**Kick-off: six-axis arc welding robot arm**

Small fabrication shops want to automate MAG welding of frames and pipework, and they ask us for a compact cell. We need our own floor-standing arm with its torch, for 300 cells a year.

**Work**
- Payload 6 kg at the tool face, torch included. A 10 kg wire feeder also rides on the arm, behind the forearm.
- Reach 1.4 m from the turning axis to the wrist centre. At 400 mm above the floor, the wrist centre must also come in to 450 mm.
- Swing at least ±150°.
- Air moves: 180°/s on the three main axes, 360°/s on the next two, 540°/s on the last.
- Repeatability ±0.1 mm.
- 5,000 working hours before a gearbox is changed.
- The front 300 mm of the forearm must pass a 160 mm gap.
- At most 170 kg with torch, for the customers' hoists.

**Surroundings**
- Spatter, fume and grinding dust. Welding current must stay out of the arm.
- If the torch strikes a fixture, the robot must stop, the tip must be able to give 40 mm sideways, and it must come back to its taught place.
- Axis positions must survive two years without mains.

**Must fit**
- Pedestals with four M16 on a 300 mm square.
- Tool face ISO 9409-1-40-4-M6.
- Our controller: 200 V servo amplifiers, 24 V brakes, two leads with size 10B hoods of 42 contacts each.
- Welding set: 350 A, 1.2 mm wire, M6 contact tips, torch cable 16 mm across with a 10 mm power pin.

**Cost**
Works cost of arm and torch: €12,000, without controller.

**Means**
We have lathes, machining centres, sheet metal, welding, assembly and a paint shop. Within reach are foundries of every kind, forges, extruders, gear cutters, moulders of plastic and rubber, heat treaters, platers, and the usual drive and bearing catalogues.

## Design

**Folding from 1.4 m to 450 mm**

Reach comes first. I put the shoulder 160 mm in front of the turning axis and 430 mm up, the lower arm at 580 mm, and the wrist centre 650 mm ahead of the elbow and 125 mm above it. Stretched out, that gives 160 + 580 + √(650² + 125²) = 1,402 mm. Folded, with J3 at −80°, the wrist centre comes to 239 mm from the shoulder, or 399 mm from J1.

That fold decides where J3's drive sits. A push rod from the turret would take its motor and reducer, 9.5 kg, off the elbow and save J2 9.5 × 9.81 × 0.58 = 54 N m. But going from straight to 450 mm takes about 154° of elbow travel, and a rod linkage pushes badly beyond about 120°. So J3's drive rides on the elbow.

**What the shoulder has to hold**

With the arm level, I estimate 14 kg for the lower arm, 17 for the elbow, 9 for the forearm and 3 for the wrist, plus feeder and payload. J2 then holds 9.81 × (14 × 0.29 + 27 × 0.58 + 9 × 0.95 + 3 × 1.26 + 6 × 1.34), or about 390 N m. I take 412 N m, to cover what the round figures miss.

A balancer would relieve J2, but it adds a cylinder, two pivots and their upkeep. The cost aim speaks against it as long as a catalogue reducer carries the load alone. A cycloidal size 25N is rated at 245 N m and fails; size 42N gives 412. The 1,000 W motor gives 4.77 N m × 121 × 0.8 = 462 N m, so the reducer sets the limit. J3 holds about 100 N m against 205, from 500 W through 108 to 1.

J1 lifts nothing. At full reach I estimate 51 kg m², so its 690 N m peak reaches 180°/s in about a quarter of a second.

Each kilogram at the elbow costs J2 5.7 N m, and J2 has none to spare. The cast links beyond the shoulder are therefore aluminium A356 in T6. Base and turret are cast iron, where weight costs J2 no torque.

Nine M10 screws hold the lower arm on J2's output. At 26 kN each they hold 9 × 26 × 0.041 × 0.15 = 1.44 kN m by friction, above the 1,029 N m peak. A pilot centres each such joint and one diamond pin clocks it.

**Getting the wires through**

A J1 motor on the axis would force the harness into an outside loop, in the spatter. I stand the motor beside the axis and drive a hollow reducer through 21 and 73 teeth, 113 to 1 in all. The wires rise through a nylon-lined tube. They lie loose over 185 mm, so ±170° twists them by 920° a metre; I choose screened pairs made for 1,000. J4 is hollow too, and twists 340 mm by 530° a metre. Over J2 and J3 and behind the elbow the harness wears a silicone-glass sleeve. The forearm's harness unplugs under the elbow cover.

Six axes at six cores, and one earth, take 37 of the power hood's 42 contacts.

**A forearm that passes 160 mm**

The J5 and J6 motors could sit behind the elbow and drive through nested shafts, but those would fill J4's bore. In the forearm they load J3 with only 0.65 × 9.81 × (0.47 + 0.41) = 5.6 N m. They are 92 mm long and lie crosswise, one facing each side, each with a toothed belt along its cheek. With covers the forearm is 140 mm wide.

A J6 motor in the wrist itself would hang 0.65 kg more on J5 and take its leads across a joint that turns by 280°. Instead, J6's belt turns a shaft on the J5 axis, and mitre gears turn the corner. The price is that J6's motor must also follow J5, which the controller has to allow for.

Torch, sensor and bracket come to about 3.8 kg, 259 mm from J5: 9.65 N m. J4 gives 19 N m and J5 gives 18. J6 gives 10.8 against about 5.6.

**A torch that gives way**

A 500 N spring seats three hardened pins in the vees of a hardened ring. The first pin lifts at about 5.3 N m, and a switch opens at 1.2° of tilt. The torch can tilt to about 9°; the remaining 7.8° over 360 mm is 49 mm at the tip.

A 3 mm laminate plate, two bushes and two ceramic pins keep sensor and torch electrically apart from the arm. Cut flush, the plate would part them by 3 mm of edge, too little among grinding dust. So it stands out 8 mm past the bracket's sides and foot and above the sensor holder, which makes the shortest way over it 8 + 3 = 11 mm. Each bush has a collar that rises 3 mm above its screw's head, and the holder's ledge lies 10 mm below the bracket's foot. Current runs through a copper tube of 10 × 5 mm: 350 A over 59 mm² is 5.9 A/mm². The same tube carries the gas and the wire liner. A brass block with a clamp at each end joins it to the cable's pin.

**Castings at 300 a year**

The links are hollow, with pads and seats on several sides. A pressure die for the lower arm would cost tens of thousands of euros and could not form its closed room. Sand moulds with cores can, from cheap patterns, so the cost aim settles it. They ask for 1.2° of draft and 3 mm of stock on seats. Both forearm cheeks are finish-bored in one set-up, since J5's reducer and its far bearing must line up.

The stop pin, the guard tubes and most torch pieces are turned; metal plates and stop blocks are cut by laser. Motors, reducers, belts, mitre gears, bearings and seals are bought.

**End stops**

At 171°, J1's cast lug meets a sleeved 20 mm pin. The drive's peak puts 690 / 0.128 = 5.4 kN on it; I estimate that it springs back from 9 kN. A full-speed crash bends it, and it is then replaced. J2 and J3 strike rubber pads on steel blocks, 2° past their travel. J2's peak would put about 42 MPa on a pad and squash it, so the pads count as wearing parts. Both stops stay open: they need larger contact faces or harder pads, and a sum for a crash at full speed.

**Putting it together**

The turret, with J1's reducer inside, is lowered on to the base and bolted from below. Then come J1's motor, J2's drive, the lower arm, and the elbow built up on the bench. The forearm's root is a piece of its own, so that its screws into J4's output can be reached. Four holes in the fork's root then let a long driver reach the neck screws, and are plugged. The wrist, harnesses, belts and covers follow, and the torch comes last. A 4 mm gauge pin zeroes each axis. The batteries lie under a lid on the base.

**Check against the brief**

- Payload 6 kg: not yet shown for J2. The wrist axes bear it with its centre up to 0.28 m from the wrist centre ((18 − 1.2) / 58.9, with about 1.2 N m for the wrist's own weight) and 0.18 m off J6's axis. At full reach, J2's 412 N m counts that centre at 0.1 m; at 0.28 m J2 holds about 11 N m more, within its motor's 462 but just over its reducer's rating. Even the 390 N m at 0.1 m rests on estimated masses, only 5% under that rating. The links must be weighed before release; a sum above 412 N m calls for a lighter elbow or a larger reducer. The feeder is in J2's sum and has four M8 threads.
- Reach: met, 1,402 mm and 399 mm.
- Swing: met, ±170°.
- Speeds: to be tested. The motors' top speeds allow 210, 420 and 620°/s. But lifting the full load at full reach at 180°/s asks J2's motor for 412 / (121 × 0.8) = 4.26 N m at 3,630 rpm, or 1.6 kW, which a 1,000 W motor can give only briefly. Its torque curve must show whether that lasts for an air move. At its top speed J4's motor turns at its limit of 6,000 rpm.
- Repeatability: to be tested. J1's tooth play alone is 0.12 / 54.75 / 32.54 × 1,402 = 0.09 mm from side to side, and no weight takes it up. The reducers' own lost motion must be added to that.
- 5,000 hours: to be tested. J2's reducer is rated for 6,000 hours at 412 N m, and level at full load I use all of that. Each reducer's life at the mean load and speed of a work cycle has to be worked out first.
- Forearm gap: met, 140 mm.
- Mass: met, 148 kg with torch by my budget.
- Spatter and dust: to be tested. The harness passes the turret and elbow covers through open slots, 26 and 44 mm wide, which still have to be given seals.
- Welding current: to be tested. Outside, 11 mm of surface and 10 mm of air part the two sides, and the plate must still be kept clean. Round the screws and pins inside the joint it is 3 mm, shut in between clamped faces. The feeder's seats are bare threads in the elbow housing, so it needs an insulated mount, which isn't in the model yet.
- Collision: 40 mm met, with 49 mm after the switch opens. Straight up its axis the torch gives only 7.5 mm. Stopping and return are to be tested.
- Two years without mains: to be tested. Six cells of 2.6 Ah at an estimated 0.67 mA last 2.7 years.
- Pedestal, tool face, controller and welding set: met, with four 18 mm holes on 300 mm, the ISO threads, dowel holes, recess and 50 mm rim, two 10B sockets, 200 V motors with 24 V brakes, and seats for the pin and the M6 tip. The heads of the tool flange's screws into J6 reach out to 48 + 7 = 55 mm, past that rim, so it stands on a step ahead of them, 6 mm high. Their counterbores notch it in six places and leave about 250° of it for a tool to centre on. Two kinds of heating are to be tested: 350 A in the gas-cooled neck, and J2's peaks of 3 × 7.6 = 23 A, for seconds, through contacts rated at 10 A. That is over twice the rating, so J2's three phases each need a second contact, from the five still free. This leaves 11.4 A on each of them, about 14 A on the single contacts of J1 and J3, and still 23 A in J2's motor plug. For all of these I need the makers' short-time ratings.
- €12,000: not costed, and open until drives and castings are priced. Sand castings, no balancer and catalogue drives serve it.

One more doubt is the lower arm's thick outer wall, which may hold a small void away from the machined faces. I will have the first castings sectioned.

design.py (build123d, millimetres) builds the pieces and their assembly, and ends with product, the parts list, where each made piece names the folder of its shop programs. Its other words: bodies: what moves as one, the first standing still; joins: how the copies of a body hold; joints: a tree, each at 0 in the pose drawn; couples: gears, screws, belts and cables; order: each copy with the way it comes from, and how far; show: about six seconds of the product at work; stands: false if it is held, hung or bolted down; mounted: what a wall, door or bench holds; carries: the load of its use; yearly: how many are made in a year; spec: the ratings, loads, sizes and flows of such a product; drives: what moves each axis; tools: tool points with their payload; harnesses: wires and cables with their ends, holds and runs, cut to length. Part 1 of 5:

FILE: design.py
"""Six-axis arc welding arm, 6 kg at 1,402 mm, with shock sensor and swan-neck torch.

Each link is drawn in its own frame, with the origin on its axis, forward along -x and the large motors toward -y."""

import math
from functools import cache
from typing import NamedTuple

from build123d import *


# ---- Axes
SHOULDER_OUT, SHOULDER_UP, ARM_LENGTH, ELBOW_UP, FOREARM_LENGTH, WRIST_LENGTH = 160, 430, 580, 125, 650, 100
POSE = {"J1": -95, "J2": 24, "J3": -6.7, "J4": -1.5, "J5": 22, "J6": 5}  # from: arm to the front and upright, forearm level, flange down
TRAVEL = {"J1": (-170, 170), "J2": (-155, 90), "J3": (-80, 100), "J4": (-180, 180), "J5": (-50, 230), "J6": (-360, 360)}
SPEED = {"J1": 210, "J2": 210, "J3": 210, "J4": 420, "J5": 420, "J6": 620}

# ---- Shop practice
STOCK, DRAFT, LEAD, PLAY, GRIP = 3, 1.2, 0.5, 0.04, 0.05  # machining stock, draft, lead-in chamfer, clearance of a pilot, interference of a press fit
BEARING_GRIP = 0.02  # interference of the wrist bearing in the wrist body; less on the small bearings
GLUE_GAP, SLIT = 0.2, 1  # on the diameter; the width of a slitting saw
DOWEL_L, PIN_GRIP = {3: 8, 4: 10, 6: 16, 8: 20}, 0.03  # lengths; interference of the seat pins and ceramic dowels
DIAMOND_LAND, DIAMOND_FLANK = 0.2, 30  # a diamond pin's two lands, as a share of its diameter, and the slope of its flats
DIAMOND_GRIP = {3: 0.012, 4: 0.016, 6: 0.016, 8: 0.02}  # by diameter, how far its p6 shank is over size
ZERO_PIN = 4  # with an axis at zero, a gauge pin of this size enters a reamed hole in both its links
ROOF = 0.78  # a cast cover's roof, as a share of its wall, so that it freezes first
PITCH = {2: 0.4, 3: 0.5, 4: 0.7, 5: 0.8, 6: 1, 8: 1.25, 10: 1.5, 12: 1.75}
CLEARANCE = {2: 2.4, 3: 3.4, 4: 4.5, 5: 5.5, 6: 6.6, 8: 9, 10: 11, 12: 13}
HEAD = {2: (3.8, 1.5), 3: (5.5, 2.5), 4: (7, 3), 5: (8.5, 4), 6: (10, 5), 8: (13, 6), 10: (16, 8), 12: (18, 10)}  # ISO 4762: head, key

# ---- Base
DRUM_D, DRUM_H, DRUM_WALL = 310, 149, 9
FLOOR_SQUARE, FLOOR_HOLE, FLOOR_SPOT, FOOT_H, RIB_H = 300, 18, 34, 26, 58
FOOT = [(130, 46), (213, 37, 14), (250, 0, 34), (213, -37, 14), (130, -46)]  # along the diagonal
FOOT_WELL = [(120, 38), (260, 23), (260, -23), (120, -38)]  # between the ribs
RIB_SLOPE = [(144, RIB_H), (206, FOOT_H), (270, FOOT_H), (270, RIB_H + 9), (144, RIB_H + 9)]
FOOT_DATUMS, DATUM_FACE = [((146, -169), (20, 28)), ((169, -146), (28, 20))], 180  # on a front foot: x and y, size; their milled faces
BLEND, INNER_BLEND = 5, 2  # where cast walls meet; inside the connector box
FOOT_WEB = [(105, 130), (150, 130), (150, 176), (105, 176)]  # joins a rear foot to the duct
DECK_Z, DECK_T, DECK_BOSS_D = 60, 12, 172
DUCT_W, DUCT_Z, DUCT_END = 230, (9, 126), 185
DUCT_WAY = [(-35, 19, 8), (35, 19, 8), (35, 52, 8), (-35, 52, 8)]
# J1's stop pin meets the base's low lug at 171 degrees, 65 below its seat. It springs back from 9 kN, where the drive's peak gives 5.4.
# A crash at full speed and reach, 360 J, bends it by 20 degrees at 15 to 23 kN, which the iron of lug and turret bears; the pin is then replaced.
STOP_R, STOP_LUG, STOP_BLEND = 128, (22, 96, 90), 10  # circle; the lug's width, inner radius and top; its blend into the wall
STOP_PIN_D, STOP_DEPTH, STOP_SLEEVE, STOP_FOOT = 20, 40, (18, 12, 15), 80  # the pin, the buffer sleeve on its tip, and the level of their ends
STOP_BOSS, STOP_Z = (56, 204), 155  # against the upright's front wall: width and top; the mouth of the pin's seat
SWING_ZERO = (100, 137)  # on the duct
BOX_W, BOX_Z, BOX_END, BOX_WALL = 234, (9, 131), 271, 6
BOX_ROOM = [(-97, 17, 4), (97, 17, 4), (97, 35, 5), (107, 35, 4), (107, 100, 4), (97, 100, 5), (97, 118, 4), (-97, 118, 4), (-97, 100, 5), (-107, 100, 4), (-107, 35, 4), (-97, 35, 5)]
BOX_SCREW_X, BOX_SCREW_Z = 106, (23, 112)
LID, LID_Y, LID_H, LID_WALL, LID_SCREWS = (202, 73), 226.5, 31, 4, (184, 55)
BOARD, BOARD_X, BOARD_T, BOARD_HOLES, BOARD_LIFT = (150, 56), -8, 1.6, (141, 47), 4
CELL_ROWS, CELL_X, CELL_PEGS, CELL_PEG_D = (-17.6, 0, 17.6), (-11.5, 49.5), ((-2.75, -6), (-49.25, 6)), 2.6  # AA holders
LEAD_HOLE, LEAD_HOLE_X = (22, 42), 79  # passes the battery plug
SOCKET_X, SOCKET_Z, SOCKET, SOCKET_H, SOCKET_LEVER = (-27, -77), 70, (43, 73), 29, (23, 65, 8)  # a lever's width, the reach of its point, and its thickness
SOCKET_FLANGE, SOCKET_HOLES, SOCKET_CUT = (43, 93, 4), (32, 83), (35, 65)  # heavy-duty bulkhead housing of size 10B, with four M4
SOCKET_INSERT, SOCKET_POLES, SOCKET_PITCH = (34, 57, 10), (6, 7), 5  # its 42-pole crimp insert, and how far it reaches into the box
BASE_CLIP_Y, BASE_EARTH, EARTH_FACE_D, EARTH_LUG_T, EARTH_WASHER = 105, (-45, 105, DECK_Z + 1.5), 40, 0.8, (9.2, 5.1, 1.2)

# ---- Turret
RIM_D, RIM_Z = 366, (153, 178)
TAIL, TAIL_Z = [(95, -88), (179, -68, 6), (179, 92, 6), (95, 98), (79, 184, 6), (-72, 184, 6), (-72, 140), (60, 100)], 166  # under the cover's corners
SKIRT_D, SKIRT_TOP, SKIRT_EDGE = 298, 227, 9
SKIRT_PLAN = [(-145, -39), (-145, -160), (100, -160), (100, -39)]
SKIRT_ROOM = [(-80, -100), (-80, -160), (80, -160), (80, -100), (50, -100), (50, -65), (-10, -65), (-10, -100)]
UPRIGHT = {  # level: outline
    176: [(-162, 56, 8), (-164, -50, 8), (-138, -68, 30), (-100, -80, 60), (-60, -92, 4), (-60, 56, 8)],
    345: [(-228, 54, 8), (-228, -46, 8), (-196, -54, 30), (-130, -61, 60), (-60, -64, 4), (-60, 54, 8)],
    396: [(-244, 53, 8), (-244, 0, 8), (-205, -12, 30), (-130, -28, 60), (-64, -32, 4), (-64, 53, 8)],
    455: [(-236, 52, 8), (-236, 6, 8), (-200, 2, 30), (-130, -1, 60), (-74, -2, 4), (-74, 52, 8)]}
UPRIGHT_ROOM = {
    RIM_Z[1]: [(-152, 46, 6), (-153, -43, 6), (-98, -69, 40), (-70, -79, 6), (-70, 46, 6)],
    331: [(-211, 44, 6), (-211, -38, 6), (-128, -52, 40), (-70, -56, 6), (-70, 44, 6)]}
# The corner behind the shoulder ring is cored out, and a rib inside the upright feeds the ring from the rim as the iron freezes.
RING_POCKET, RING_POCKET_Y, FEED_RIB = [(-130, 320), (-72, 320), (-72, 378)], (-32, 20), [(-100, 21, 12), (-66, 21), (-66, 50), (-100, 50)]
HAUNCH = {
    176: [(-74, -39), (-74, -86), (-10, -100, 60), (100, -100, 6), (100, -39)],
    352: [(-74, -42.5), (-74, -60), (-10, -73, 60), (96, -76, 6), (96, -42.5)]}
HAUNCH_SIDE = [(-84, 170), (110, 170), (110, 281), (14, 281, 100), (-58, 350), (-84, 350)]
HAUNCH_ROOM, HAUNCH_ROOF = [(-84, -60, 6), (-10, -75, 6), (90, -77, 6), (90, -25), (-30, -25), (-30, 20), (-84, 20)], 271
HAUNCH_PADS = [([(-8, -112, 3), (46, -112, 3), (46, -72), (-8, -72)], 288), ([(40, -106), (95, -106, 20), (95, -78), (40, -78)], 276)]  # outline, top
SHOULDER_D, SHOULDER_FACE = 184, 56
SHOULDER_STOP_SEAT, SHOULDER_ZERO = (28, -61), (85.5, 130)  # depth and rear face of the pad behind the stop block; radius and angle of the zero hole
MOTOR_WELL_D, MOTOR_WELL_GAP = 174, [(-90, 412), (-50, 412), (-50, 462), (-90, 462)]
SHOULDER_LEAD_AT, SHOULDER_LEAD_D = (-30, -56), 22
COVER_PLAN = [(-59, -38), (101, -38), (101, -86, 8), (178, -67, 8), (178, 91, 8), (123, 96), (90, 130), (77, 183, 8), (-134, 183, 8), (-134, 125), (-146, 125, 8), (-146, 57, 8), (-59, 57)]
COVER_ROOF = [(-150, 150), (200, 150), (200, 280), (64, 280, 12), (44, 297, 12), (-77, 297, 12), (-150, 265)]
COVER_CHIN = [(-152, 170), (-55, 170), (-152, 221)]
CHIN_WALL, CHIN_WALL_T, CHIN_GAP = [(-132, 50), (-132, 121, 10), (-108, 143, 100), (-82, 159)], 8, 2  # on the rim, up to the cover's chin
COVER_MOUTH, COVER_MOUTH_TOP = [(-136, -45), (96, -45), (96, 68), (-136, 68)], 272  # where the upright and its haunch close it
COVER_WALL, COVER_LUG, COVER_SCREWS = 6, (14, 14, 18), [(-30, 172), (30, 172), (167, 45), (167, -35)]
COVER_SLOT_W, SWING_EXIT, SWING_CLIP_AT = 26, (-76, 235), (40, -5)  # the harness's way out to the arm
# J1's grease goes in above the reducer, passes through it into a sump under its bore, and leaves by a drilled rib of the deck at the side of the base.
GREASE_AT, DRAIN_AT, PLUG_SINK = [(66, 38), (72, -6)], (150, 0, DECK_Z + DECK_T / 2), 4  # inlet and vent, outlet
DRAIN_D, DRAIN_RIB_D, SUMP, SUMP_X = 9, 20, (20, 10), 36.5

# ---- Lower arm: level along it, front, rear, inner and outer face, corner radius
ARM_ROWS = [(0, -63, 63, 84, 106, 6), (42, -59, 82, 85, 140, 10), (84, -55, 92, 88, 178, 14), (126, -44, 94, 90, 189, 15), (170, -39, 94, 90, 190, 15),
            (392, -39, 94, 90, 190, 15), (436, -41, 92, 87, 189, 15), (482, -49, 85, 76, 174, 13), (530, -57, 73, 67, 133, 9), (ARM_LENGTH, -61, 61, 66, 96, 6)]
ARM_WALL, ARM_ROOM_Z = 10, (112, 440)
ARM_HUB_D, ARM_HUB_Y, ARM_RING_D, ARM_RING_Y, ARM_CUP_D = 178, (58, 100), 134, 108, 163
ARM_HEAD_D, ARM_HEAD_Y = 128, (64, 98)
ARM_FLOORS, ARM_POCKET_D = (101, 91), (112, 104)  # at the shoulder, at the elbow
ARM_EARTH = (8, ARM_FLOORS[0] + 1.5, 92)
ARM_POCKETS = [[(-50, 10), (52, 10), (72, 66, 40), (58, 122, 10), (-8, 136, 10)], [(-48, 572), (-26, 424, 8), (78, 440, 8), (50, 572)]]
ARM_LUGS = [(-38, 157), (82, 174), (-42, 478)]  # pads for the brackets of outside cables
ARM_LUG, ARM_LUG_Y = (28, 34), (84, 120)
HUB_FLAT, HUB_PAD = 85, (88, 42)  # a flat on the hub; face and length of the pad on it, which passes 3 under the stop block
ELBOW_ZERO = (74.5, 210)  # J3's zero hole, by radius and angle
ARM_STUD, ARM_STUD_D, ARM_STUD_Y = (24, 488), 9, (80, 71)  # above the upper hatch
ARM_LEDGE, ARM_LEDGE_Y = [(68, 450, 2), (80, 450), (67, 512), (55, 512, 2)], 131  # along the rear wall of the upper pocket
HATCH, HATCH_R, HATCHES = (58, 58), 12, [(35, 153, 85, 62), (40, 444, 76, 28)]  # x, z, seat, turn

# ---- Elbow housing
ELBOW_D, ELBOW_FACE, ELBOW_SIDE, ELBOW_WALL, ELBOW_BLEND, GEAR_CASE_BLEND = 162, 62, -50, 12, 18, 14
ROLL_SEAM, ROLL_RING_T, ROLL_RING_D, ROLL_RING_CIRCLE, ROLL_BODY_D, ROLL_MOTOR_X = -197, 14, 134, 122, 112, -100
GEAR_CASE = [(ROLL_RING_D, ROLL_SEAM + ROLL_RING_T - STOCK), (ROLL_RING_D, -181), (148, -168), (150, -93), (144, -88)]  # diameter, x
GEAR_CASE_ROOM = [(ROLL_BODY_D - 2 * STOCK, -215), (ROLL_BODY_D - 2 * STOCK, -160), (130, -150), (134, -120), (134, -60)]
ELBOW_COLUMN = [(-152, 110), (-142, 66, 20), (-108, 26, 60), (-79, -14), (40, 20), (32, 92), (-88, 116)]
ELBOW_COLUMN_ROOM = [(-138, 104), (-132, 70, 10), (-102, 36, 6), (-92, 34, 4), (-72, 68, 30), (-52, 88, 4), (-54, 98, 4), (-90, 106)]
ELBOW_SLOPE = [(-60, 44), (-STOCK, -14), (-STOCK, -100), (-60, -100)]  # y, z
ELBOW_PLATE = [(-172, 74, 16), (-92, 70, 20), (-12, 102, 20), (60, 150, 10), (57, 198, 10), (-146, 215, 12), (-170, 194, 12)]
FEEDER_PADS = [[(-124, 196), (-120, 233, 3), (-44, 222, 3), (-42, 196, 3)], [(-18, 178, 3), (-20, 200, 3), (2, 214, 3), (62, 204, 3), (60, 170, 3)]]
FEEDER_PAD_Y = 14
FEEDER_SEATS = [(-102, 38, 221), (-62, 38, 221), (16, 38, 203), (46, 38, 203)]  # M8, for the wire feeder
ELBOW_PADS = [((-174, 125), (17, 42), -77), ((-136, 108), (34, 26), -79), ((-68, -46), (24, 30), -6)]  # x and z, size, face
ELBOW_KEEL = [(-183, 46), (-150, 44), (-140, 70), (-183, 70)]
ELBOW_WEDGE = [(-110, 18, 3), (-97, -16, 3), (-72, -16), (-80, 24)]
ELBOW_WEB = [(-20, 104), (-20, 80), (28, 80), (60, 114, 10), (60, 152)]  # from the column to the rear feeder pad
ELBOW_COVER_Y, ELBOW_COVER_WALL, ELBOW_COVER_SCREWS = 158, 5, [(-136, 205), (-31, 196), (50, 158)]
ELBOW_COVER_NOSE = [(-180, 40), (-180, 118), (-146, ELBOW_COVER_Y, 16), (120, ELBOW_COVER_Y), (120, 40)]  # x, y
ELBOW_COVER_PAD, ELBOW_COVER_GAP = ((-128, 70), (44, 12), 124), ((-8, 102), (44, 48), 140)  # x and z, size, outer end
ELBOW_WINDOW, ELBOW_CLIP_AT, WRIST_CLIP_AT = [(-72, 140, 10), (-16, 140, 10), (-26, 186, 10), (-72, 186, 10)], (-8, 126), (-100, 168)

# ---- Forearm, along x from above the J3 axis
ROOT = [(ROLL_RING_D, ROLL_SEAM - 1 + STOCK), (ROLL_RING_D, -294, 22), (100, -300), (98, -305)]
ROOT_CROWN, ROOT_CROWN_Z = [(151, ROLL_SEAM - 1 + STOCK), (148.5, -274, 40), (110, -294)], 27
ROOT_ROOM = [(50, -330), (50, -283), (100, -283), (118, -270), (118, -218), (110, -212)]
ROOT_PAD, ROOT_KEEL = ((-205, 0), (20, 42), 77), ((-220, -64), (50, 20), 16)
NECK_X, NECK_SPIGOT, NECK_SCREWS, NECK_WAY_D = -302, 56, (48, 62), 30
ROLL_ZERO, ACCESS_D, ACCESS_PLUG = (71.5, 180), 12, (12.6, 10)  # J4's zero hole; the driver's way through the fork's root to the neck screws, and its plug
FOREARM_NECK = [(96, NECK_X + 7), (96, -306), (152, -332), (152, -720)]
FOREARM_SIDE, FOREARM_EDGE, FOREARM_CROWN, NOSE_D = 55, (-45, 53), (-54, 58), 98
FOREARM_WAIST = [(-430, -60), (-340, -49, 80), (-280, -49), (-280, 49), (-322, 49, 30), (-368, 62)]
# The knuckle runs 1 clear of the cheeks' bosses, both machined; the machined barrel runs 3 clear of the cast gap.
FORK_GAP, FORK_ROOT, CHEEK_Y, CHEEK_BOSS_D = 90, -506, 37, 94
FOREARM_ROOM, FOREARM_ROOM_X = [(-32, -45, 6), (32, -45, 6), (32, 49, 6), (-32, 49, 6)], (-496, -330)
FOREARM_ROOM_SIDE = [(-500, -59), (-325, -38.5), (-325, 41), (-500, 88)]
BELT_BAY, BELT_BAY_X, LEDGE_Y = (178, 62), -426, 40
BELT_WAY, BELT_WAY_X, BELT_WAY_Y = (124, 38), -562, 52.5  # the belts' channel along each cheek
MOTOR_WINDOW, CLIP_WINDOW, CLIP_WINDOW_X = (48, 62), (37, 62), -355.5
FOREARM_CLIP_X, CLIP_BOSS = -354, [(-362, -25, 4), (-325, -25), (-325, -8), (-362, -8, 4)]
SIDE_COVER_X, SIDE_COVER_W, SIDE_COVER_H, SIDE_COVER_BEVEL, SIDE_COVER_WALL, GASKET_T = -324, 87, 14, 10, 4.2, 1
GASKET_FREE, COVER_SHIM = 1.5, (8, 4.1, GASKET_T)  # the screws clamp through shims, which leave the foam squeezed by a third
SIDE_SCREW_X, SIDE_SCREW_Z, SIDE_SCREW_SEAT = (-585, -437), 36.5, 4
MOTOR_PLATE, MOTOR_PLATE_T, MOTOR_PLATE_SCREWS, BELT_TAKE_UP = (76, 46), 4, (60, 26), 3
BELT_PITCH, BELT_W, BELT_Y, BELT_BACK, BELT_LAND, BELT_TOOTH = 3, 9, 59, 0.8, 0.38, 1.15  # HTD 3M
BEND_BELT, TWIST_BELT = 450, 570
PULLEY_TEETH, PULLEY_FACE, PULLEY_RIM_D, PULLEY_RIM_T = 30, 10.4, 32, 1.2

# ---- Wrist, from the wrist centre
KNUCKLE_D, KNUCKLE_Y, KNUCKLE_CAST_Y, KNUCKLE_BLEND, BARREL_D, BARREL_END = 97, 36, 45, 6, 84, -76
THROAT_D, BARREL_SHOULDER, BARREL_CAST_D = 70, (-42, -46, 8), 89  # between knuckle and barrel: where the shoulder begins and ends, its radius
BARREL_MARK, BARREL_MARK_Z = (20, 7, 0.5), -63  # a flat on the barrel's side: length, width, depth
WRIST_WALL_Y, WRIST_ROOM_D, WRIST_WAY_D = (-26, -19), 58, 35
WRIST_BEARING, GEAR_BEARING, SHAFT_BEARING, SHAFT_END_PLAY = (50, 65, 7), (12, 24, 6), (8, 19, 6), 0.1  # 6810, 6901, 698
WRIST_SEAL, SHAFT_SEAL, WRIST_BEARING_Y, GEAR_BEARING_Y, SHAFT_BEARING_Y, SHAFT_SEAL_Y = (50, 65, 7), (12, 22, 7), 22, 29, 46, 43  # DIN 3760 A
WRIST_PLUGS = [((44.5, 0, 0), 5), ((32, 0, -28), 13)]  # grease inlet and outlet: seat, how deep it is sunk
CHEEK_SEAT_Y, QUILL_PILOT = 47, 66
MITRE_MODULE, MITRE_TEETH, MITRE_FACE, MITRE_BACK, MITRE_HUB = 1.25, 24, 6, 28, 22
SMALL_SHAFT, SHAFT_FLAT = 8, 3.5
FLANGE_D, FLANGE_T, TOOL_RIM, TOOL_CIRCLE, TOOL_RECESS, DOWEL = 62, 15, (50, 6), 40, 25, (6, 14)  # rim (diameter, height), threads, dowel holes and recess of ISO 9409-1-40-4-M6

# ---- Torch, from the wrist centre
TORCH_X, SENSOR_Z = -150, -233
BRACKET_D, BRACKET_T, BRACKET_W, BRACKET_FACE = 64, 10, 36, -68
BRACKET_SIDE = [(34, -100), (-43, -100, 4.5), (-49, -88, 2), (-61, -88, 2), (BRACKET_FACE, -100, 2), (BRACKET_FACE, -139, 1), (-58, -139, 1), (-58, -121, 4.5), (-47, -110, 4.5), (34, -110)]
# A laminate plate, two bushes and two ceramic dowels keep welding current out of the arm.
INSULATION, INSULATION_T = (52, (-147, -96)), 3  # the plate's width and levels: it stands out past the metal on both its sides
SCREW_BUSH, BUSH_COLLAR = (8, 13, 2), (10.6, 9)  # the bush: shank, flange, its thickness; bore and height of its collar round the screw's head
HOLDER_Z = (-212, -200, -149, -104)  # saddle's foot, nose's foot, step, top
HOLDER_W, HOLDER_NOSE_X, HOLDER_SADDLE_X, HOLDER_FACE = 60, -60, -102, BRACKET_FACE - INSULATION_T
HOLDER_WING_W, HOLDER_WING_X, HOLDER_GROOVE = 77, (-142, -126, -116), (-176, 10, 1.5)  # the wing's tip, shoulder and root; the groove's level, width and depth
HOLDER_BLOCK = [(-107, -20, 3), (HOLDER_FACE, -20, 3), (HOLDER_FACE, 20, 3), (-107, 20, 3)]
HOLDER_SCREW_Y, HOLDER_SCREW_Z, HOLDER_DOWEL_Y, HOLDER_DOWEL_Z, SENSOR_SCREW_Z = 9, -130, 11, -112, (-158, -186)
SENSOR_D, SENSOR_H, BOOT_Z, BOOT_D = 72, 95, (-6, 11), 57
BOOT_LIP = 52.6  # as moulded, 3% under the torch body, which slides in it
SENSOR_FOOT, SENSOR_BORE, SENSOR_CIRCLE, BOOT_SEAT = 6, 52, 62, (64, 8, 61)  # the boot's seat: rim, its top, groove
# The spring's 500 N seat three hardened pins in the vees of a hardened ring. The first pin lifts at 5.3 N m, 3 times the moment of the torch's weight.
# The torch tilts by 9 degrees or rises by 7.5 before the sleeve meets the retainer; the pins are then still in their vees, so it also comes back from a twist.
SEAT_D, SEAT_BORE, SEAT_Z, VEE_DEPTH, VEE_ROOT, SEAT_PIN, SEAT_PIN_FOOT = 50, 36, (10, 24), 10, (3, 0.5), (6, 14), 9.5
SWASH_D, SWASH_Z, SWASH_HUB, SWASH_BORE, SWASH_FOOT = 45, (27, 33), 30, 18, -20
SLEEVE_FLOOR, SLEEVE_TOP, RETAINER_T, RETAINER_HOLE, SPRING = 5, 87.5, 4, 30, (44, 5, 6, 85)  # spring: outside, wire, coils, free length
CAP_D, CAP_H, CAP_LID_T, CAP_LID_RIM, CAP_BOSS_D, CAP_LID_CIRCLE = 84, 76, 8, 3, 66, 76
CAP_SLOT, CAP_SLOT_Z, CAP_SLOT_TURNS = (11, 50, 7), 132, (15, 75, 135)
CAP_BORE, CAP_SCREW_SEAT, CAP_MOUTH, CAP_POCKET = 48, 45, 22, (14, 40)  # pockets for the switch and, to this depth, under the socket
# The switch is set by its thread to open at 0.7 of lift, or 1.2 degrees, which leaves the tip 50 to yield sideways.
SWITCH, SWITCH_PITCH, SWITCH_GAP, SWITCH_AT = (8, 36), 0.75, 0.4, (0, -24)
# Front-mounted M8 socket, IEC 61076-2-104: the cordset's M8 x 1 screw goes into it, and its nut lies in a counterbore under the lid.
SENSOR_SOCKET_X, PANEL_THREAD, PANEL_FLANGE, PANEL_T, PANEL_NUT_ROOM, COUPLING = -22, (10, 0.75, 12), (13, 3), 3, 18, (8, 1, 7)  # threads: diameter, pitch, length
POLE_CIRCLE, POLE_TURNS = 3.4, {"1": -90, "3": 90, "4": 0}  # its three poles, by their numbers
TORCH_BODY_D, TORCH_BODY_Z, TORCH_STUB, NUT_D, NUT_L, NUT_COLLAR, NUT_HOLE_Z, SPANNER_HOLE = 54, (-69, -3), 18, 40, 68, (35, 15), -25, (5, 3.5)
TORCH_BORE, BODY_SCREW, BODY_SCREW_Z, DIMPLE_D = 35, (5, 10, 1.25), (-9, -16), 4.5  # cone point screws: thread, length, tip
NUT_THREAD, COLLAR, NECK_KEY_CIRCLE = 30, (28, 6), 22  # two dowels, 120 degrees apart, let the neck seat in one attitude only
NECK_D, NECK_WALL, NECK_TOP, NECK_RUN, NECK_R, NECK_BEND, NECK_END, NECK_SOCKET = 16, 2, -75, 177, 50, 60, 24, 14
# The torch cable, 16 across, is guided by the lid and bends inside the sensor. Its 10 mm power pin and the neck's copper tube plug into an insulated brass block,
# which passes on 350 A, the gas and the wire. Each end of the block is a slit clamp, which a captive screw draws shut with about 5 kN on 300 mm2 of contact.
# The O-rings lie inboard of the slits, in the block's closed middle.
BLOCK_D, BLOCK_L, BLOCK_SOCKET, BUSH_D, BUSH_FLOOR, KEY_SLEEVE, GAS_CORD, GAS_GROOVE = 28, 40, 16, 31, 2, (8, 5, 15), 1.5, (5.5, 7.5)  # the groove, from the block's middle
JAW_L, JAW_SCREW, JAW_BACK, JAW_SAWS = 10, (4, 8), 7, (32, 63)  # the screw's seat and offset; how far the cross slit passes the axis; saws along and across
# A nipple crimped on the liner centres it in the block and funnels the wire in; the gas passes its two flats into the tube's widened mouth.
NIPPLE_D, NIPPLE_L, NIPPLE_FLATS, NIPPLE_SOCKET, FUNNEL, CORE_MOUTH = 8, 6.5, 5, 3.5, (4.2, 1.5, 60), 7.5  # funnel: mouth, throat, angle
CORE_D, CORE_BORE, CORE_SKIN, CORE_END, CORE_BARE, CORE_THREAD, LINER, LINER_SEAT = 10, 5, 0.8, 36, 2, (8, 1, 10), (3.1, 1.6), 3.2  # thread: diameter, pitch, depth
TIP_SEAT, TIP_THREAD, GAS_HOLE, GAS_HOLE_Z, GAS_HOLE_TURNS = 60, 8, 2, (39, 42), (0, 120, 240)
# The gas nozzle screws into the stainless sleeve, whose thin wall passes on little heat. 17 behind it, the sleeve is rolled on to a silicone-glass bush with a brass thread,
# and a ceramic diffuser between them keeps spatter from the bush, the gas holes and the neck's insulation.
INSULATOR_D, INSULATOR_RIM, INSULATOR_END, INSULATOR_GROOVE, INSERT_D, HOLDER_THREAD, NOZZLE_THREAD, NOZZLE_FOOT = 21, 1.5, 30, (0.5, 2), 18, (16, 1), (20, 1), 47  # the groove's depth and width
DIFFUSER, DIFFUSER_FACE, DIFFUSER_HOLES = (18.5, 15.2, 9.3), 2.5, (13.6, 8, 1.5)  # outside, inside, bore; its holes' circle, count and size
NOZZLE_D, NOZZLE_Z, WIRE_D, STICK_OUT = 23, (18, 56, 84), 1.2, 14


class Servo(NamedTuple):
    """An AC servo motor, with its rated and its highest speed: the flange's face is z = 0 and the shaft points up."""
    watts: int
    rpm: tuple
    grams: int
    side: float
    length: float
    flange: float
    pilot: float
    circle: float
    screw: int
    shaft: float
    reach: float
    key: int
    out: str
    mouths: tuple
    lug: tuple = ()


SWING_MOTOR = Servo(800, (3000, 5000), 3400, 80, 118, 8, 70, 90, 6, 16, 30, 5, "-Y", ((47, -5, -45), (47, -5, -80)))
SHOULDER_MOTOR = Servo(1000, (2000, 5000), 7600, 127, 153, 12, 110, 145, 8, 22, 45, 6, "+Y", ((71, 0, -62), (71, 0, -86)), (66, 29))
ELBOW_MOTOR = Servo(500, (2000, 5000), 5700, 127, 131, 12, 110, 145, 8, 22, 45, 6, "+Z", ((71, -12, -66), (71, 12, -66)), (-29, 70))
WRIST_MOTOR = Servo(100, (3000, 6000), 650, 40, 92, 6, 30, 46, 4, SMALL_SHAFT, 25, 0, "+Y", ((25, 4, -28), (25, 4, -52)))
ELBOW_MOTOR_TURN, SHAFT_SHOULDER = -36, 5


class Reducer(NamedTuple):
    """A reducer with its own output bearing: the flange seats on z = 0 and the output faces up."""
    rim: float
    flange: tuple
    circle: float
    screws: int
    screw: int
    body: float
    span: tuple
    output: float
    face: float
    out_circle: float
    out_screws: int
    out_screw: int
    bore: float
    ratio: float
    dowel: int
    out_dowels: tuple  # diameter, circle, count


SWING_GEAR = Reducer(222, (0, 24), 204, 8, 8, 182, (-8, 46), 150, 54, 120, 9, 10, 64, 32.54, 8, (8, 120, 1))  # hollow cycloidal, size 50C
SHOULDER_GEAR = Reducer(159, (0, 12), 146, 16, 6, 130, (-39, 18), 118, 24, 82, 9, 10, 40, 121, 6, (8, 102, 1))  # cycloidal, size 42N
ELBOW_GEAR = Reducer(133, (0, 10), 123, 12, 5, 112, (-32, 17), 94, 28, 70, 9, 8, 40, 108, 6, (6, 80, 1))  # cycloidal, size 25N
ROLL_GEAR = Reducer(95, (0, 8), 84, 12, 3, 74, (-25.5, 16), 62, 19, 46, 8, 4, 27, 50, 3, (3, 46, 1))  # hollow strain wave, size 20
BEND_GEAR = Reducer(80, (-5, 0), 73, 8, 3, 63, (-5, 18), 56, 21, 48, 6, 4, 13, 80, 3, (3, 48, 1))  # flat strain wave, size 17
TWIST_GEAR = Reducer(80, (0, 7), 73, 8, 3, 63, (-28, 7), 56, 9, 48, 6, 4, 13, 50, 3, (3, 48, 1))  # strain wave, size 17
SWING_SEAT, SWING_CHAMBER, SWING_MOTOR_Z, ELBOW_SEAT, ROLL_SEAT, ROLL_CHAMBER = 130, 155, 172, 44, -181, -110
SWING_MODULE, SWING_TEETH, SWING_TEETH_Z, CARRIER_TURN = 1.5, (21, 73), (141, 153), 180  # so turned, two of the carrier's screws straddle the grease outlet
ROLL_MODULE, ROLL_TEETH, ROLL_INPUT = 0.8, (35, 60), (34, 27.5, -39)  # input end: diameter, screw circle, level
BACKLASH, SWING_BACKLASH = 0.08, 0.04  # of the module, off each gear of a pair; less at J1, where no weight takes up the play
SWING_SEAL, ROLL_SEAL = (40, 62, 7), (20, 35, 7)  # DIN 3760 A
FACE_RINGS, RING_SEAT = {"Carrier": (95, 2), "Swing": (70, 2), "Motor": (110, 2), "Hub": (50, 2), "Roll": (30, 1)}, 0.75  # O-rings under motors and outputs: bore, cord; seat depth in cords
SWING_TUBE_SEAT, ROLL_TUBE_SEAT, ROOT_WALL, LINING = 42, 21, 10.5, (1, 2)  # the tubes' nylon lining: wall with its glue, how far it stands out
SWING_TUBE_NOSE, ROLL_TUBE_NOSE = (37, 4), (18, 3)  # lead-ins to DIN 3760, which open the seals' lips from the spring's side: end diameter, length
HUB_FLOOR, WASHERS = 9, {8: (15, 8.4, 1.6), 10: (18, 10.5, 1.6)}  # under the output screws of J2 and J3; ISO 7092
CLIP_W, CLIP_BAND, CLIP_FOOT, CLIP_REACH, CLIP_D = 12, 2, 2, 7, {"large": 12.5, "middle": 10, "small": 6.5}
POST_L, POST_STUD, PAIR_D = {"short": 45, "long": 80}, 8, 1.8  # the clips' posts; an encoder's screened pair


class Stop(NamedTuple):
    """A block with a rubber pad at each end, met by two lugs on the lower arm. Angles run from +x toward +z."""
    joint: str
    lugs: tuple  # angles of the faces that strike at the low and the high end of the travel
    lug_r: tuple
    lug_y: tuple
    block_r: tuple
    sense: int  # 1 where the joint turns the block, -1 where it turns the lugs

    def ends(self):
        low, high = [lug + self.sense * (end + side * OVERRUN) for lug, end, side in zip(self.lugs, TRAVEL[self.joint], (-1, 1))]
        return sorted((low, high - self.sense * 360))

    def middle(self):
        return sum(self.ends()) / 2

    def half(self):
        return self.middle() - self.ends()[0]


OVERRUN, LUG_SLOPE, STOP_BLOCK_T, STOP_PAD = 2, (12, 31), 20, (22, 19, 8)  # degrees past the travel; a lug's width at crest and foot
SHOULDER_STOP = Stop("J2", (140, 97), (86, 107), (ARM_HUB_Y[0], 78), (93.5, 118), -1)
ELBOW_STOP = Stop("J3", (204, 342), (60, 87), (ARM_HEAD_Y[0], 84), (71.5, 95), 1)

TURRET = Rot(0, 0, POSE["J1"] + 90)
ARM = TURRET * Pos(-SHOULDER_OUT, 0, SHOULDER_UP) * Rot(0, POSE["J2"], 0)
ELBOW = ARM * Pos(0, 0, ARM_LENGTH) * Rot(0, POSE["J3"], 0)
FOREARM = ELBOW * Pos(0, 0, ELBOW_UP) * Rot(POSE["J4"], 0, 0)
WRIST = FOREARM * Pos(-FOREARM_LENGTH, 0, 0) * Rot(0, POSE["J5"], 0)
TOOL = WRIST * Rot(0, 0, POSE["J6"])
SENSOR = TOOL * Pos(TORCH_X, 0, SENSOR_Z)
NECK = SENSOR * Pos(0, 0, NECK_TOP)
NECK_MOUTH = Pos(NECK_R, 0, -NECK_RUN) * Rot(0, -NECK_BEND, 0) * Pos(-NECK_R, 0, NECK_SOCKET - NECK_END) * Rot(180, 0, 0)
NOZZLE = NECK * NECK_MOUTH

WAYS = {"+X": Vector(1, 0, 0), "-X": Vector(-1, 0, 0), "+Y": Vector(0, 1, 0), "-Y": Vector(0, -1, 0), "+Z": Vector(0, 0, 1), "-Z": Vector(0, 0, -1)}
ADD, CUT, KEEP = Mode.ADD, Mode.SUBTRACT, Mode.INTERSECT


# ======== Features

def facing(way, at=(0, 0, 0)):
    """The plane through a point that looks along an axis."""
    return Plane(at, x_dir=(0, 1, 0) if way[1] == "X" else (1, 0, 0), z_dir=WAYS[way])


def seat(way, *at):
    return facing(way, at).location


def back(way):
    return ("-" if way[0] == "+" else "+") + way[1]


def spot(axis, level, u=0, v=0):
    """The point at a level along an axis; u and v are the two other coordinates, in the order x, y, z."""
    return Vector({"X": (level, u, v), "Y": (u, level, v), "Z": (u, v, level)}[axis])


def ring(axis, level, circle, count, start=0, centre=(0, 0)):
    return [spot(axis, level, *polar(circle / 2, start + 360 * k / count, centre)) for k in range(count)]


def polar(radius, angle, centre=(0, 0)):
    return centre[0] + radius * math.cos(math.radians(angle)), centre[1] + radius * math.sin(math.radians(angle))


def oblong(size, centre=(0, 0), radius=0):
    return [(centre[0] + a * size[0] / 2, centre[1] + b * size[1] / 2, radius) for a, b in ((-1, -1), (1, -1), (1, 1), (-1, 1))]


def corners(axis, level, size, centre=(0, 0)):
    return [spot(axis, level, u, v) for u, v, _ in oblong(size, centre)]


def outline(points, inset=0):
    """A sketch from corners (u, v) or (u, v, radius)."""
    clockwise = sum(a[0] * b[1] - a[1] * b[0] for a, b in zip(points, [*points[1:], points[0]])) < 0
    with BuildSketch() as sketch:
        Polygon(*[p[:2] for p in (points[::-1] if clockwise else points)], align=None)
        for p in points:
            if len(p) > 2 and p[2]:
                fillet(sketch.vertices().sort_by_distance((p[0], p[1], 0))[0], p[2])
        if inset:
            offset(amount=-inset, kind=Kind.INTERSECTION)
    return sketch.sketch


def prism(axis, points, start, end, draft=0, inset=0, mode=ADD):
    """Extrudes an outline along an axis; with draft it narrows toward its end."""
    plane = facing(("+" if end > start else "-") + axis, spot(axis, start))
    flat = [(*tuple(plane.to_local_coords(spot(axis, start, *p[:2])))[:2], *p[2:]) for p in points]
    with BuildPart(mode=Mode.PRIVATE) as solid:
        extrude(outline(flat, inset), amount=abs(end - start), taper=draft)
    add(solid.part.moved(plane.location), mode=mode)


def lathe(axis, points, centre=(0, 0), mode=ADD, closed=False):
    """Revolves points (diameter, level) or (diameter, level, radius) about an axis; an open row is closed along the axis."""
    rim = [(d / 2, *rest) for d, *rest in points] + ([] if closed else [(0, points[-1][1]), (0, points[0][1])])
    with BuildPart(mode=Mode.PRIVATE) as solid:
        revolve(Plane.XZ * outline(rim), Axis.Z)
    add(solid.part.moved(facing("+" + axis, spot(axis, 0, *centre)).location), mode=mode)


def drum(axis, d, start, end, centre=(0, 0), draft=0, mode=ADD):
    lathe(axis, [(d, start), (d - 2 * abs(end - start) * math.tan(math.radians(draft)), end)], centre, mode)


def levels(outlines, mode=ADD):
    """Lofts straight from each level's outline to the next."""
    loft([Plane.XY.offset(z) * outline(points) for z, points in outlines.items()], ruled=True, mode=mode)


class Cut(NamedTuple):
    """A machined feature: it opens toward way, with its mouth at the point. size is a diameter, two sides, or the radii between which a vee runs."""
    kind: str
    way: str
    at: Vector
    size: object
    depth: float
    more: float = 0  # bore: the cored hole; spigot: the stock round it; pocket: its corner radius; tap: the pitch; vee, slit: its angle about the point


def face(way, at, size, stock=STOCK):
    return [Cut("face", way, Vector(at) + WAYS[way] * stock, size, stock)]


def bore(way, d, mouth, floor, centre=(0, 0), cored=0, kind="bore"):
    """A "bore" is a fit, with a lead-in; a "line" is a fit finished through another; a "recess" only makes room or a face; an "undercut" faces two walls from between them, through a hole."""
    return [Cut(kind, way, spot(way[1], mouth, *centre), d, abs(mouth - floor), cored)]


def recess(*sizes, **more):
    return bore(*sizes, **more, kind="recess")


def spigot(way, d, end, shoulder, stock_d):
    return bore(way, d, end, shoulder, cored=stock_d, kind="spigot")


def slit(way, at, saw, entry):
    """What a slitting saw leaves that comes in from the angle entry until its middle is at the point."""
    return [Cut("slit", way, Vector(at) + WAYS[way] * SLIT / 2, saw, SLIT, entry)]


def pocket(way, size, mouth, floor, centre, radius):
    return [Cut("pocket", way, spot(way[1], mouth, *centre), size, abs(mouth - floor), radius)]


def holes(kind, way, points, d, depth, pitch=0):
    return [Cut(kind, way, Vector(p), d, depth, pitch or PITCH[d] if kind == "tap" else 0) for p in points]


def ring_seat(way, name, mouth, centre=(0, 0), cored=0, pilot_to=None):
    """The step that takes an O-ring under a flange, and the pilot bore inside it, if there is one."""
    d, cord = FACE_RINGS[name]
    floor = mouth - RING_SEAT * cord * (1 if way[0] == "+" else -1)
    return recess(way, d + 2.7 * cord, mouth, floor, centre, cored) + (bore(way, d, floor, pilot_to, centre, cored) if pilot_to else [])


def grease_port(way, at, depth, sink=PLUG_SINK, passage=5):
    """A sunk seat for a plug M10 x 1 at the point, and the passage under it."""
    return holes("spot", way, [Vector(at) + WAYS[way] * sink], 15, sink) + holes("tap", way, [at], 10, 10, 1) + holes("drill", way, [at], passage, depth)


def zero_hole(way, level, place, depth):
    return holes("ream", way, [spot(way[1], level, *place)], ZERO_PIN, depth)


def machine(cuts):
    """Takes the machined features off the part that is being built."""
    for group in ([c for c in cuts if c.kind in kinds] for kinds in (("face",), ("pocket", "vee"), ("recess", "spigot"), ("bore", "line"), ("spot", "sink"), ("drill", "ream", "tap"), ("undercut", "slit"))):
        if group:
            add([cutter(c.kind, c.size, c.depth, c.more).moved(facing(c.way, c.at).location) for c in group], mode=CUT)


def machine_round(cuts, count, start=0):
    """Takes them off at even steps about z."""
    for c in cuts:
        with PolarLocations(0, count, start):
            add(cutter(c.kind, c.size, c.depth, c.more).moved(facing(c.way, c.at).location), mode=CUT)


@cache
def cutter(kind, size, depth, more):
    with BuildPart(mode=Mode.PRIVATE) as tool:
        if kind in ("face", "pocket"):
            prism("Z", oblong(size, radius=more), -depth, 0)
        elif kind in ("bore", "ream"):
            drilled = steps(-depth - 1, (size - 0.2, -depth)) if kind == "ream" else []
            lathe("Z", [*drilled, (size, -depth), (size, -LEAD), (size + 2 * LEAD, 0)])
        elif kind == "spigot":
            lathe("Z", [(size, -depth), (more, -depth), (more, 0), (size - 2 * LEAD, 0), (size, -LEAD)], closed=True)
        elif kind == "vee":
            half, relief = VEE_ROOT[0] / 2, VEE_ROOT[1]
            flank = [(depth, 0), (half, half - depth), (half, -depth - relief)]
            extrude(Plane.YZ.rotated((0, 0, more)).offset(size[0]) * outline(flank + [(-u, v) for u, v in flank[::-1]]), amount=size[1] - size[0])
        elif kind == "tap":
            lathe("Z", [(size - more, -depth - 2.5 * more), (size - more, -depth), (size, -depth), (size, 0)])
        elif kind == "sink":
            lathe("Z", [(size - 2 * depth, -depth), (size, 0)])
        else:
            drum("Z", size, -depth, 0)
    return tool.part


class Screws(NamedTuple):
    """A set of like screws: their heads bear at the seats and look toward way; grip is what they pass before their thread."""
    way: str
    seats: list
    d: int
    length: float
    grip: float
    sunk: bool = False

    def at(self, lift):
        return [Vector(p) + WAYS[self.way] * lift for p in self.seats]

    def clear(self, from_behind=False):
        if from_behind:
            return holes("drill", back(self.way), self.at(-self.grip), CLEARANCE[self.d], self.grip + 1)
        return holes("drill", self.way, self.seats, CLEARANCE[self.d], self.grip + 1)

    def counterbore(self, depth):
        return holes("spot", self.way, self.at(depth), HEAD[self.d][0] + 1, depth)

    def washer_seats(self, depth):
        outside, _, thick = WASHERS[self.d]
        return holes("spot", self.way, self.at(depth - thick), outside + 1, depth)

    def washers(self, frame):
        return [frame * facing(self.way, p).location * make_tube(*WASHERS[self.d]) for p in self.at(-WASHERS[self.d][2])]

    def countersink(self):
        return holes("sink", self.way, self.seats, 2.25 * self.d, (2.25 * self.d - CLEARANCE[self.d]) / 2)

    def tapped(self):
        return holes("tap", self.way, self.at(-self.grip), self.d, self.length - self.grip + 2 * PITCH[self.d])

    def fitted(self, frame=Location()):
        screw = make_countersunk_screw(self.d, self.length) if self.sunk else make_cap_screw(self.d, self.length)
        return [frame * facing(self.way, p).location * screw for p in self.seats]


class Dowels(NamedTuple):
    """Like dowels across a joint: their middles lie at the seats, and they stand out of the piece behind them toward way."""
    way: str
    seats: list
    d: int

    def behind(self):
        return holes("ream", self.way, self.seats, self.d, DOWEL_L[self.d] / 2 + LEAD)

    def ahead(self):
        return self._replace(way=back(self.way)).behind()

    def reamed(self, way, level, depth, grip=0):
        """The holes from a face at another level, or to another depth."""
        axis = WAYS["+" + way[1]]
        return holes("ream", way, [Vector(p) + axis * (level - axis.dot(Vector(p))) for p in self.seats], self.d - grip, depth)

    def only(self, k):
        return self._replace(seats=[self.seats[k]])

    def fitted(self, frame=Location()):
        return [frame * facing(self.way, p).location * Pos(0, 0, -DOWEL_L[self.d] / 2) * make_dowel(self.d, DOWEL_L[self.d]) for p in self.seats]

    def diamonds(self, frame, head, centre=(0, 0), oversize=True):
        """As diamond pins, with their heads toward head and their lands along the circle about the centre of the pilot or the round dowel."""
        axis = WAYS["+" + head[1]]
        return [frame * Plane(p, x_dir=axis.cross(Vector(p) - spot(head[1], 0, *centre)), z_dir=WAYS[head]).location * make_diamond_pin(self.d, DOWEL_L[self.d], oversize) for p in self.seats]


def case_dowel(unit, way="+Z", at=(0, 0, 0)):
    """Between two screws of the flange of a reducer that seats at the point."""
    return Dowels(way, [facing(way, at).from_local_coords(p) for p in ring("Z", 0, unit.circle, 1, 180 / unit.screws)], unit.dowel)


def output_dowels(unit, way="+Z", at=(0, 0, 0), turned=0):
    d, circle, count = unit.out_dowels
    return Dowels(way, [facing(way, at).from_local_coords(p) for p in ring("Z", unit.face, circle, count, turned + 180 / unit.out_screws)], d)


class Turned(NamedTuple):
    """A piece from the lathe: rows of (diameter, z) from its foot up, and threads as (male, diameter, pitch, mouth, end)."""
    outside: list
    inside: list
    threads: tuple = ()
    edge: float = LEAD

    def section(self):
        """Once round the half section, with a chamfer on each square outside corner."""
        inside = self.inside or [(0, self.outside[0][1]), (0, self.outside[-1][1])]
        rim, out = [Vector(d / 2, z) for d, z in self.outside + inside[::-1]], []
        for a, b, c in zip(rim[-1:] + rim, rim, rim[1:] + rim[:1]):
            edge = min(self.edge, 0.35 * (b - a).length, 0.35 * (c - b).length)
            before, after = (b - a).normalized(), (c - b).normalized()
            out += [b - before * edge, b + after * edge] if b.X > 2.9 and before.cross(after).Z > 0.95 and edge > 0.27 else [b]
        return [(round(2 * p.X, 3), round(p.Y, 3)) for p in out]


def steps(start, *runs):
    """Rows for a stepped shaft or bore: each run is (diameter, the z where it ends)."""
    ends = [start] + [z for _, z in runs]
    return [point for (d, z), before in zip(runs, ends) for point in ((d, before), (d, z))]


def turn(shape):
    lathe("Z", shape.section(), closed=True)


def tooth_outline(module, teeth, backlash):
    """An involute spur gear of 20 degrees, with a tooth on +x."""
    pitch = module * teeth / 2
    base, root, tip = pitch * math.cos(math.radians(20)), pitch - 1.25 * module, pitch + module
    roll = lambda r: math.tan(math.acos(min(base / r, 1))) - math.acos(min(base / r, 1))
    half = lambda r: (math.pi / 2 - backlash) / teeth + roll(pitch) - roll(r)
    at = lambda r, a: (r * math.cos(a), r * math.sin(a))
    foot = max(base, root)
    with BuildSketch() as gear:
        with BuildLine():
            for k in range(teeth):
                a = 2 * math.pi * k / teeth
                for side in (-1, 1):
                    ThreePointArc(*[at(r, a + side * half(r)) for r in (foot, (foot + tip) / 2, tip)])
                    if foot > root:
                        Line(at(root, a + side * half(root)), at(foot, a + side * half(foot)))
                ThreePointArc(at(tip, a - half(tip)), at(tip, a), at(tip, a + half(tip)))
                Line(at(root, a + half(root)), at(root, a + 2 * math.pi / teeth - half(root)))
        make_face()
    return gear.sketch

def hob(module, teeth, start, end, backlash=BACKLASH):
    with BuildPart(mode=Mode.PRIVATE) as gaps:
        drum("Z", module * (teeth + 4), start, end)
        extrude(Plane.XY.offset(start) * tooth_outline(module, teeth, backlash), amount=end - start, dir=(0, 0, 1), mode=CUT)
    add(gaps.part, mode=CUT)


class Clip(NamedTuple):
    """A P-clip whose screw looks toward way, with its foot, or its post's, at the point; the loop lies toward side."""
    size: str
    way: str
    foot: tuple
    side: str
    post: float = 0

    def place(self):
        return Plane(Vector(self.foot) + WAYS[self.way] * self.post, x_dir=WAYS[self.side], z_dir=WAYS[self.way]).location

    def eye(self):
        return self.place() * Pos(clip_reach(self.size), 0, CLIP_D[self.size] / 2 + CLIP_BAND)

    def tapped(self):
        return holes("tap", self.way, [self.foot], 5, POST_STUD + 2)


def clip_reach(size):
    return CLIP_D[size] / 2 + CLIP_REACH


# ======== Screws, clips and machining, link by link; but for the floor holes and the screws of side covers and bracket

SHOULDER_AT, ELBOW_AT, ROLL_AT, BEND_AT = (-SHOULDER_OUT, SHOULDER_UP), (0, ARM_LENGTH), (0, ELBOW_UP), (-FOREARM_LENGTH, 0)
CARRIER_Z, SHOULDER_OUTPUT, ELBOW_OUTPUT, ROLL_OUTPUT = SWING_SEAT - SWING_GEAR.face, SHOULDER_FACE + SHOULDER_GEAR.face, ELBOW_SEAT + ELBOW_GEAR.face, ROLL_SEAT - ROLL_GEAR.face
SWING_MOTOR_AT = (0, SWING_MODULE * sum(SWING_TEETH) / 2)
ROLL_CENTRES, ROLL_MOTOR_TURN = ROLL_MODULE * sum(ROLL_TEETH) / 2, 156
ROLL_MOTOR_AT = (ROLL_CENTRES * math.cos(math.radians(ROLL_MOTOR_TURN)), ROLL_CENTRES * math.sin(math.radians(ROLL_MOTOR_TURN)))
BEND_MOTOR_X, TWIST_MOTOR_X = [(belt - PULLEY_TEETH * BELT_PITCH) / 2 - FOREARM_LENGTH for belt in (BEND_BELT, TWIST_BELT)]
ROLL_BACK, DECK_SEAT, COVER_SEAT = ROLL_SEAM + ROLL_RING_T, DECK_Z - 2, FOREARM_SIDE + GASKET_T
ROLL_HOUSING_L, SWING_TUBE_L, ROLL_TUBE_L = ROLL_MOTOR_X - ROLL_SEAM, RIM_Z[1] - DECK_SEAT, 114

BASE_CLIP = Clip("large", "-Z", (clip_reach("large"), BASE_CLIP_Y, DECK_Z), "-X")
SWING_CLIP = Clip("large", "+Z", (SWING_CLIP_AT[0], SWING_CLIP_AT[1] - clip_reach("large"), RIM_Z[1]), "+Y", POST_L["long"])
EXIT_CLIP = Clip("middle", "+Y", (SWING_EXIT[0] - clip_reach("middle"), SHOULDER_FACE - 2.5, SWING_EXIT[1]), "+X", POST_L["long"])
ARM_CLIPS = [Clip("middle", "+Y", (36, ARM_FLOORS[0] + 1.5, 104), "-X", POST_L["short"]), Clip("middle", "+Y", (34, ARM_FLOORS[1] + 1.5, 466), "-X", POST_L["short"])]
ELBOW_CLIP = Clip("middle", "+Y", (ELBOW_CLIP_AT[0] + clip_reach("middle"), ELBOW_FACE, ELBOW_CLIP_AT[1]), "-X", POST_L["short"])
WRIST_CLIP = Clip("small", "+Y", (WRIST_CLIP_AT[0], ELBOW_FACE, WRIST_CLIP_AT[1] + clip_reach("small")), "-Z")
FOREARM_CLIP = Clip("small", "+Y", (FOREARM_CLIP_X, -CLIP_D["small"] / 2 - CLIP_BAND, -clip_reach("small") - 5), "+Z")

BOX_SCREWS = Screws("+Y", [(s * BOX_SCREW_X, BOX_END - 7, z) for s in (-1, 1) for z in BOX_SCREW_Z], 6, 90, BOX_END - 7 - DUCT_END)
LID_BOLTS = Screws("+Z", corners("Z", BOX_Z[1] + LID_H - 4, LID_SCREWS, (0, LID_Y)), 4, 35, LID_H - 4)
BOARD_SCREWS = Screws("+Z", corners("Z", BOX_Z[1] + BOARD_LIFT + BOARD_T, BOARD_HOLES, (BOARD_X, LID_Y)), 3, 12, BOARD_LIFT + BOARD_T)
SOCKET_SCREWS = Screws("+Y", [p for x in SOCKET_X for p in corners("Y", BOX_END + SOCKET_FLANGE[2], SOCKET_HOLES, (x, SOCKET_Z))], 4, 10, SOCKET_FLANGE[2])
EARTH_GRIP = EARTH_LUG_T + EARTH_WASHER[2]
EARTH_SCREWS = [Screws(way, [Vector(at) + WAYS[way] * EARTH_GRIP], 5, 10, EARTH_GRIP) for way, at in (("-Z", BASE_EARTH), ("+Y", ARM_EARTH))]
CARRIER_SCREWS = Screws("-Z", ring("Z", DECK_SEAT, SWING_GEAR.out_circle, SWING_GEAR.out_screws, CARRIER_TURN), 10, 35, CARRIER_Z - DECK_SEAT)
SWING_CASE_SCREWS = Screws("-Z", ring("Z", SWING_SEAT - SWING_GEAR.flange[1], SWING_GEAR.circle, SWING_GEAR.screws), 8, 40, SWING_GEAR.flange[1])
SWING_MOTOR_SCREWS = Screws("+Z", ring("Z", SWING_MOTOR_Z + SWING_MOTOR.flange, SWING_MOTOR.circle, 4, 45, SWING_MOTOR_AT), 6, 16, SWING_MOTOR.flange)
COVER_BOLTS = Screws("-Z", [(*p, RIM_Z[1] - 10) for p in COVER_SCREWS], 5, 20, 10)
SHOULDER_CASE_SCREWS = Screws("+Y", ring("Y", SHOULDER_FACE + SHOULDER_GEAR.flange[1], SHOULDER_GEAR.circle, SHOULDER_GEAR.screws, 0, SHOULDER_AT), 6, 25, SHOULDER_GEAR.flange[1])
SHOULDER_MOTOR_SCREWS = Screws("-Y", ring("Y", -SHOULDER_MOTOR.flange, SHOULDER_MOTOR.circle, 4, 45, SHOULDER_AT), 8, 25, SHOULDER_MOTOR.flange)
# Class 10.9, drawn to 26 kN at J2 and 17 kN at J3: they hold 1,440 and 800 N m by friction, above the peaks of the drives.
SHOULDER_OUTPUT_SCREWS, ELBOW_OUTPUT_SCREWS = [
    Screws("+Y", ring("Y", level + HUB_FLOOR + WASHERS[unit.out_screw][2], unit.out_circle, unit.out_screws, 0, centre), unit.out_screw, 25, HUB_FLOOR + WASHERS[unit.out_screw][2])
    for unit, level, centre in ((SHOULDER_GEAR, SHOULDER_OUTPUT, (0, 0)), (ELBOW_GEAR, ELBOW_OUTPUT, ELBOW_AT))]
STOP_SEATS = [seat("+Y", *at) * Rot(0, 0, -stop.middle()) for stop, at in ((SHOULDER_STOP, (-SHOULDER_OUT, SHOULDER_FACE, SHOULDER_UP)), (ELBOW_STOP, (0, ELBOW_FACE, 0)))]
STOP_SCREWS = {stop: Screws("+Z", [(*polar(sum(stop.block_r) / 2, t), STOP_BLOCK_T - d) for t in turns], d, 25, STOP_BLOCK_T - d)  # in the block's own frame
               for stop, d, turns in ((SHOULDER_STOP, 10, (3, 13.5, 24)), (ELBOW_STOP, 8, (-6, 6)))}
SHOULDER_STOP_SCREWS, ELBOW_STOP_SCREWS = [screws._replace(way="+Y", seats=[(place * Pos(p)).position for p in screws.seats]) for place, screws in zip(STOP_SEATS, STOP_SCREWS.values())]
PLATE_SCREWS = Screws("+Z", ring("Z", 3, 40, 2), 3, 8, 3, True)  # of a hub cap or a hatch, in its own frame
HUB_CAPS = [seat("+Y", 0, y, z) for y, z in zip(ARM_FLOORS, (0, ARM_LENGTH))]
HATCH_SEATS = [seat("-Y", x, y, z) * Rot(0, 0, turned) for x, z, y, turned in HATCHES]
HUB_CAP_SCREWS, HATCH_SCREWS = [PLATE_SCREWS._replace(way=way, seats=[(place * Pos(p)).position for place in places for p in PLATE_SCREWS.seats]) for way, places in (("+Y", HUB_CAPS), ("-Y", HATCH_SEATS))]
ELBOW_CASE_SCREWS = Screws("+Y", ring("Y", ELBOW_SEAT + ELBOW_GEAR.flange[1], ELBOW_GEAR.circle, ELBOW_GEAR.screws), 5, 20, ELBOW_GEAR.flange[1])
ELBOW_MOTOR_SCREWS = Screws("-Y", ring("Y", -ELBOW_MOTOR.flange, ELBOW_MOTOR.circle, 4, 45 - ELBOW_MOTOR_TURN), 8, 25, ELBOW_MOTOR.flange)
ELBOW_COVER_BOLTS = Screws("-Y", [(x, ELBOW_FACE - ELBOW_WALL, z) for x, z in ELBOW_COVER_SCREWS], 5, 20, ELBOW_WALL)
ROLL_HOUSING_SCREWS = Screws("-Z", ring("Z", 4.5, ROLL_RING_CIRCLE, 6, 30), 4, 20, ROLL_RING_T - 4.5)  # these three in the roll housing's frame
ROLL_CASE_SCREWS = Screws("-Z", ring("Z", ROLL_SEAT - ROLL_SEAM - ROLL_GEAR.flange[1], ROLL_GEAR.circle, ROLL_GEAR.screws), 3, 16, ROLL_GEAR.flange[1])
ROLL_MOTOR_SCREWS = Screws("+Z", ring("Z", ROLL_HOUSING_L + WRIST_MOTOR.flange, WRIST_MOTOR.circle, 2, 45, ROLL_MOTOR_AT), 4, 12, WRIST_MOTOR.flange)
ROLL_WHEEL_SCREWS = Screws("+Z", ring("Z", 25, ROLL_INPUT[1], 6), 3, 30, 25)
ROLL_OUTPUT_SCREWS = Screws("-X", ring("X", ROLL_OUTPUT - ROOT_WALL, ROLL_GEAR.out_circle, ROLL_GEAR.out_screws), 4, 16, ROOT_WALL)
NECK_BOLTS = Screws("-X", corners("X", FOREARM_ROOM_X[1], NECK_SCREWS), 6, 40, NECK_X - FOREARM_ROOM_X[1])
SIDE_SCREWS = [Screws(way, [(x, s * (COVER_SEAT + SIDE_SCREW_SEAT), t * SIDE_SCREW_Z) for x in SIDE_SCREW_X for t in (-1, 1)], 4, 12, SIDE_SCREW_SEAT + GASKET_T) for way, s in (("-Y", -1), ("+Y", 1))]
TAKE_UP_SCREWS = [Screws(way, corners("Y", s * (LEDGE_Y + MOTOR_PLATE_T), MOTOR_PLATE_SCREWS, (x, 0)), 4, 10, MOTOR_PLATE_T) for way, s, x in (("-Y", -1, BEND_MOTOR_X), ("+Y", 1, TWIST_MOTOR_X))]
WRIST_MOTOR_SCREWS = Screws("-Z", ring("Z", -WRIST_MOTOR.flange, WRIST_MOTOR.circle, 2, 45), 4, 10, WRIST_MOTOR.flange)
CHEEK_SCREWS = [Screws(way, ring("Y", s * (CHEEK_SEAT_Y + 5), BEND_GEAR.circle, BEND_GEAR.screws, 0, BEND_AT), 3, 12, 5) for way, s in (("-Y", -1), ("+Y", 1))]
BEND_OUTPUT_SCREWS = Screws("+Y", ring("Y", WRIST_WALL_Y[1], BEND_GEAR.out_circle, BEND_GEAR.out_screws), 4, 12, WRIST_WALL_Y[1] - WRIST_WALL_Y[0])
TWIST_CASE_SCREWS = Screws("-Z", ring("Z", BARREL_END - 3.5, TWIST_GEAR.circle, TWIST_GEAR.screws), 3, 10, 3.5)
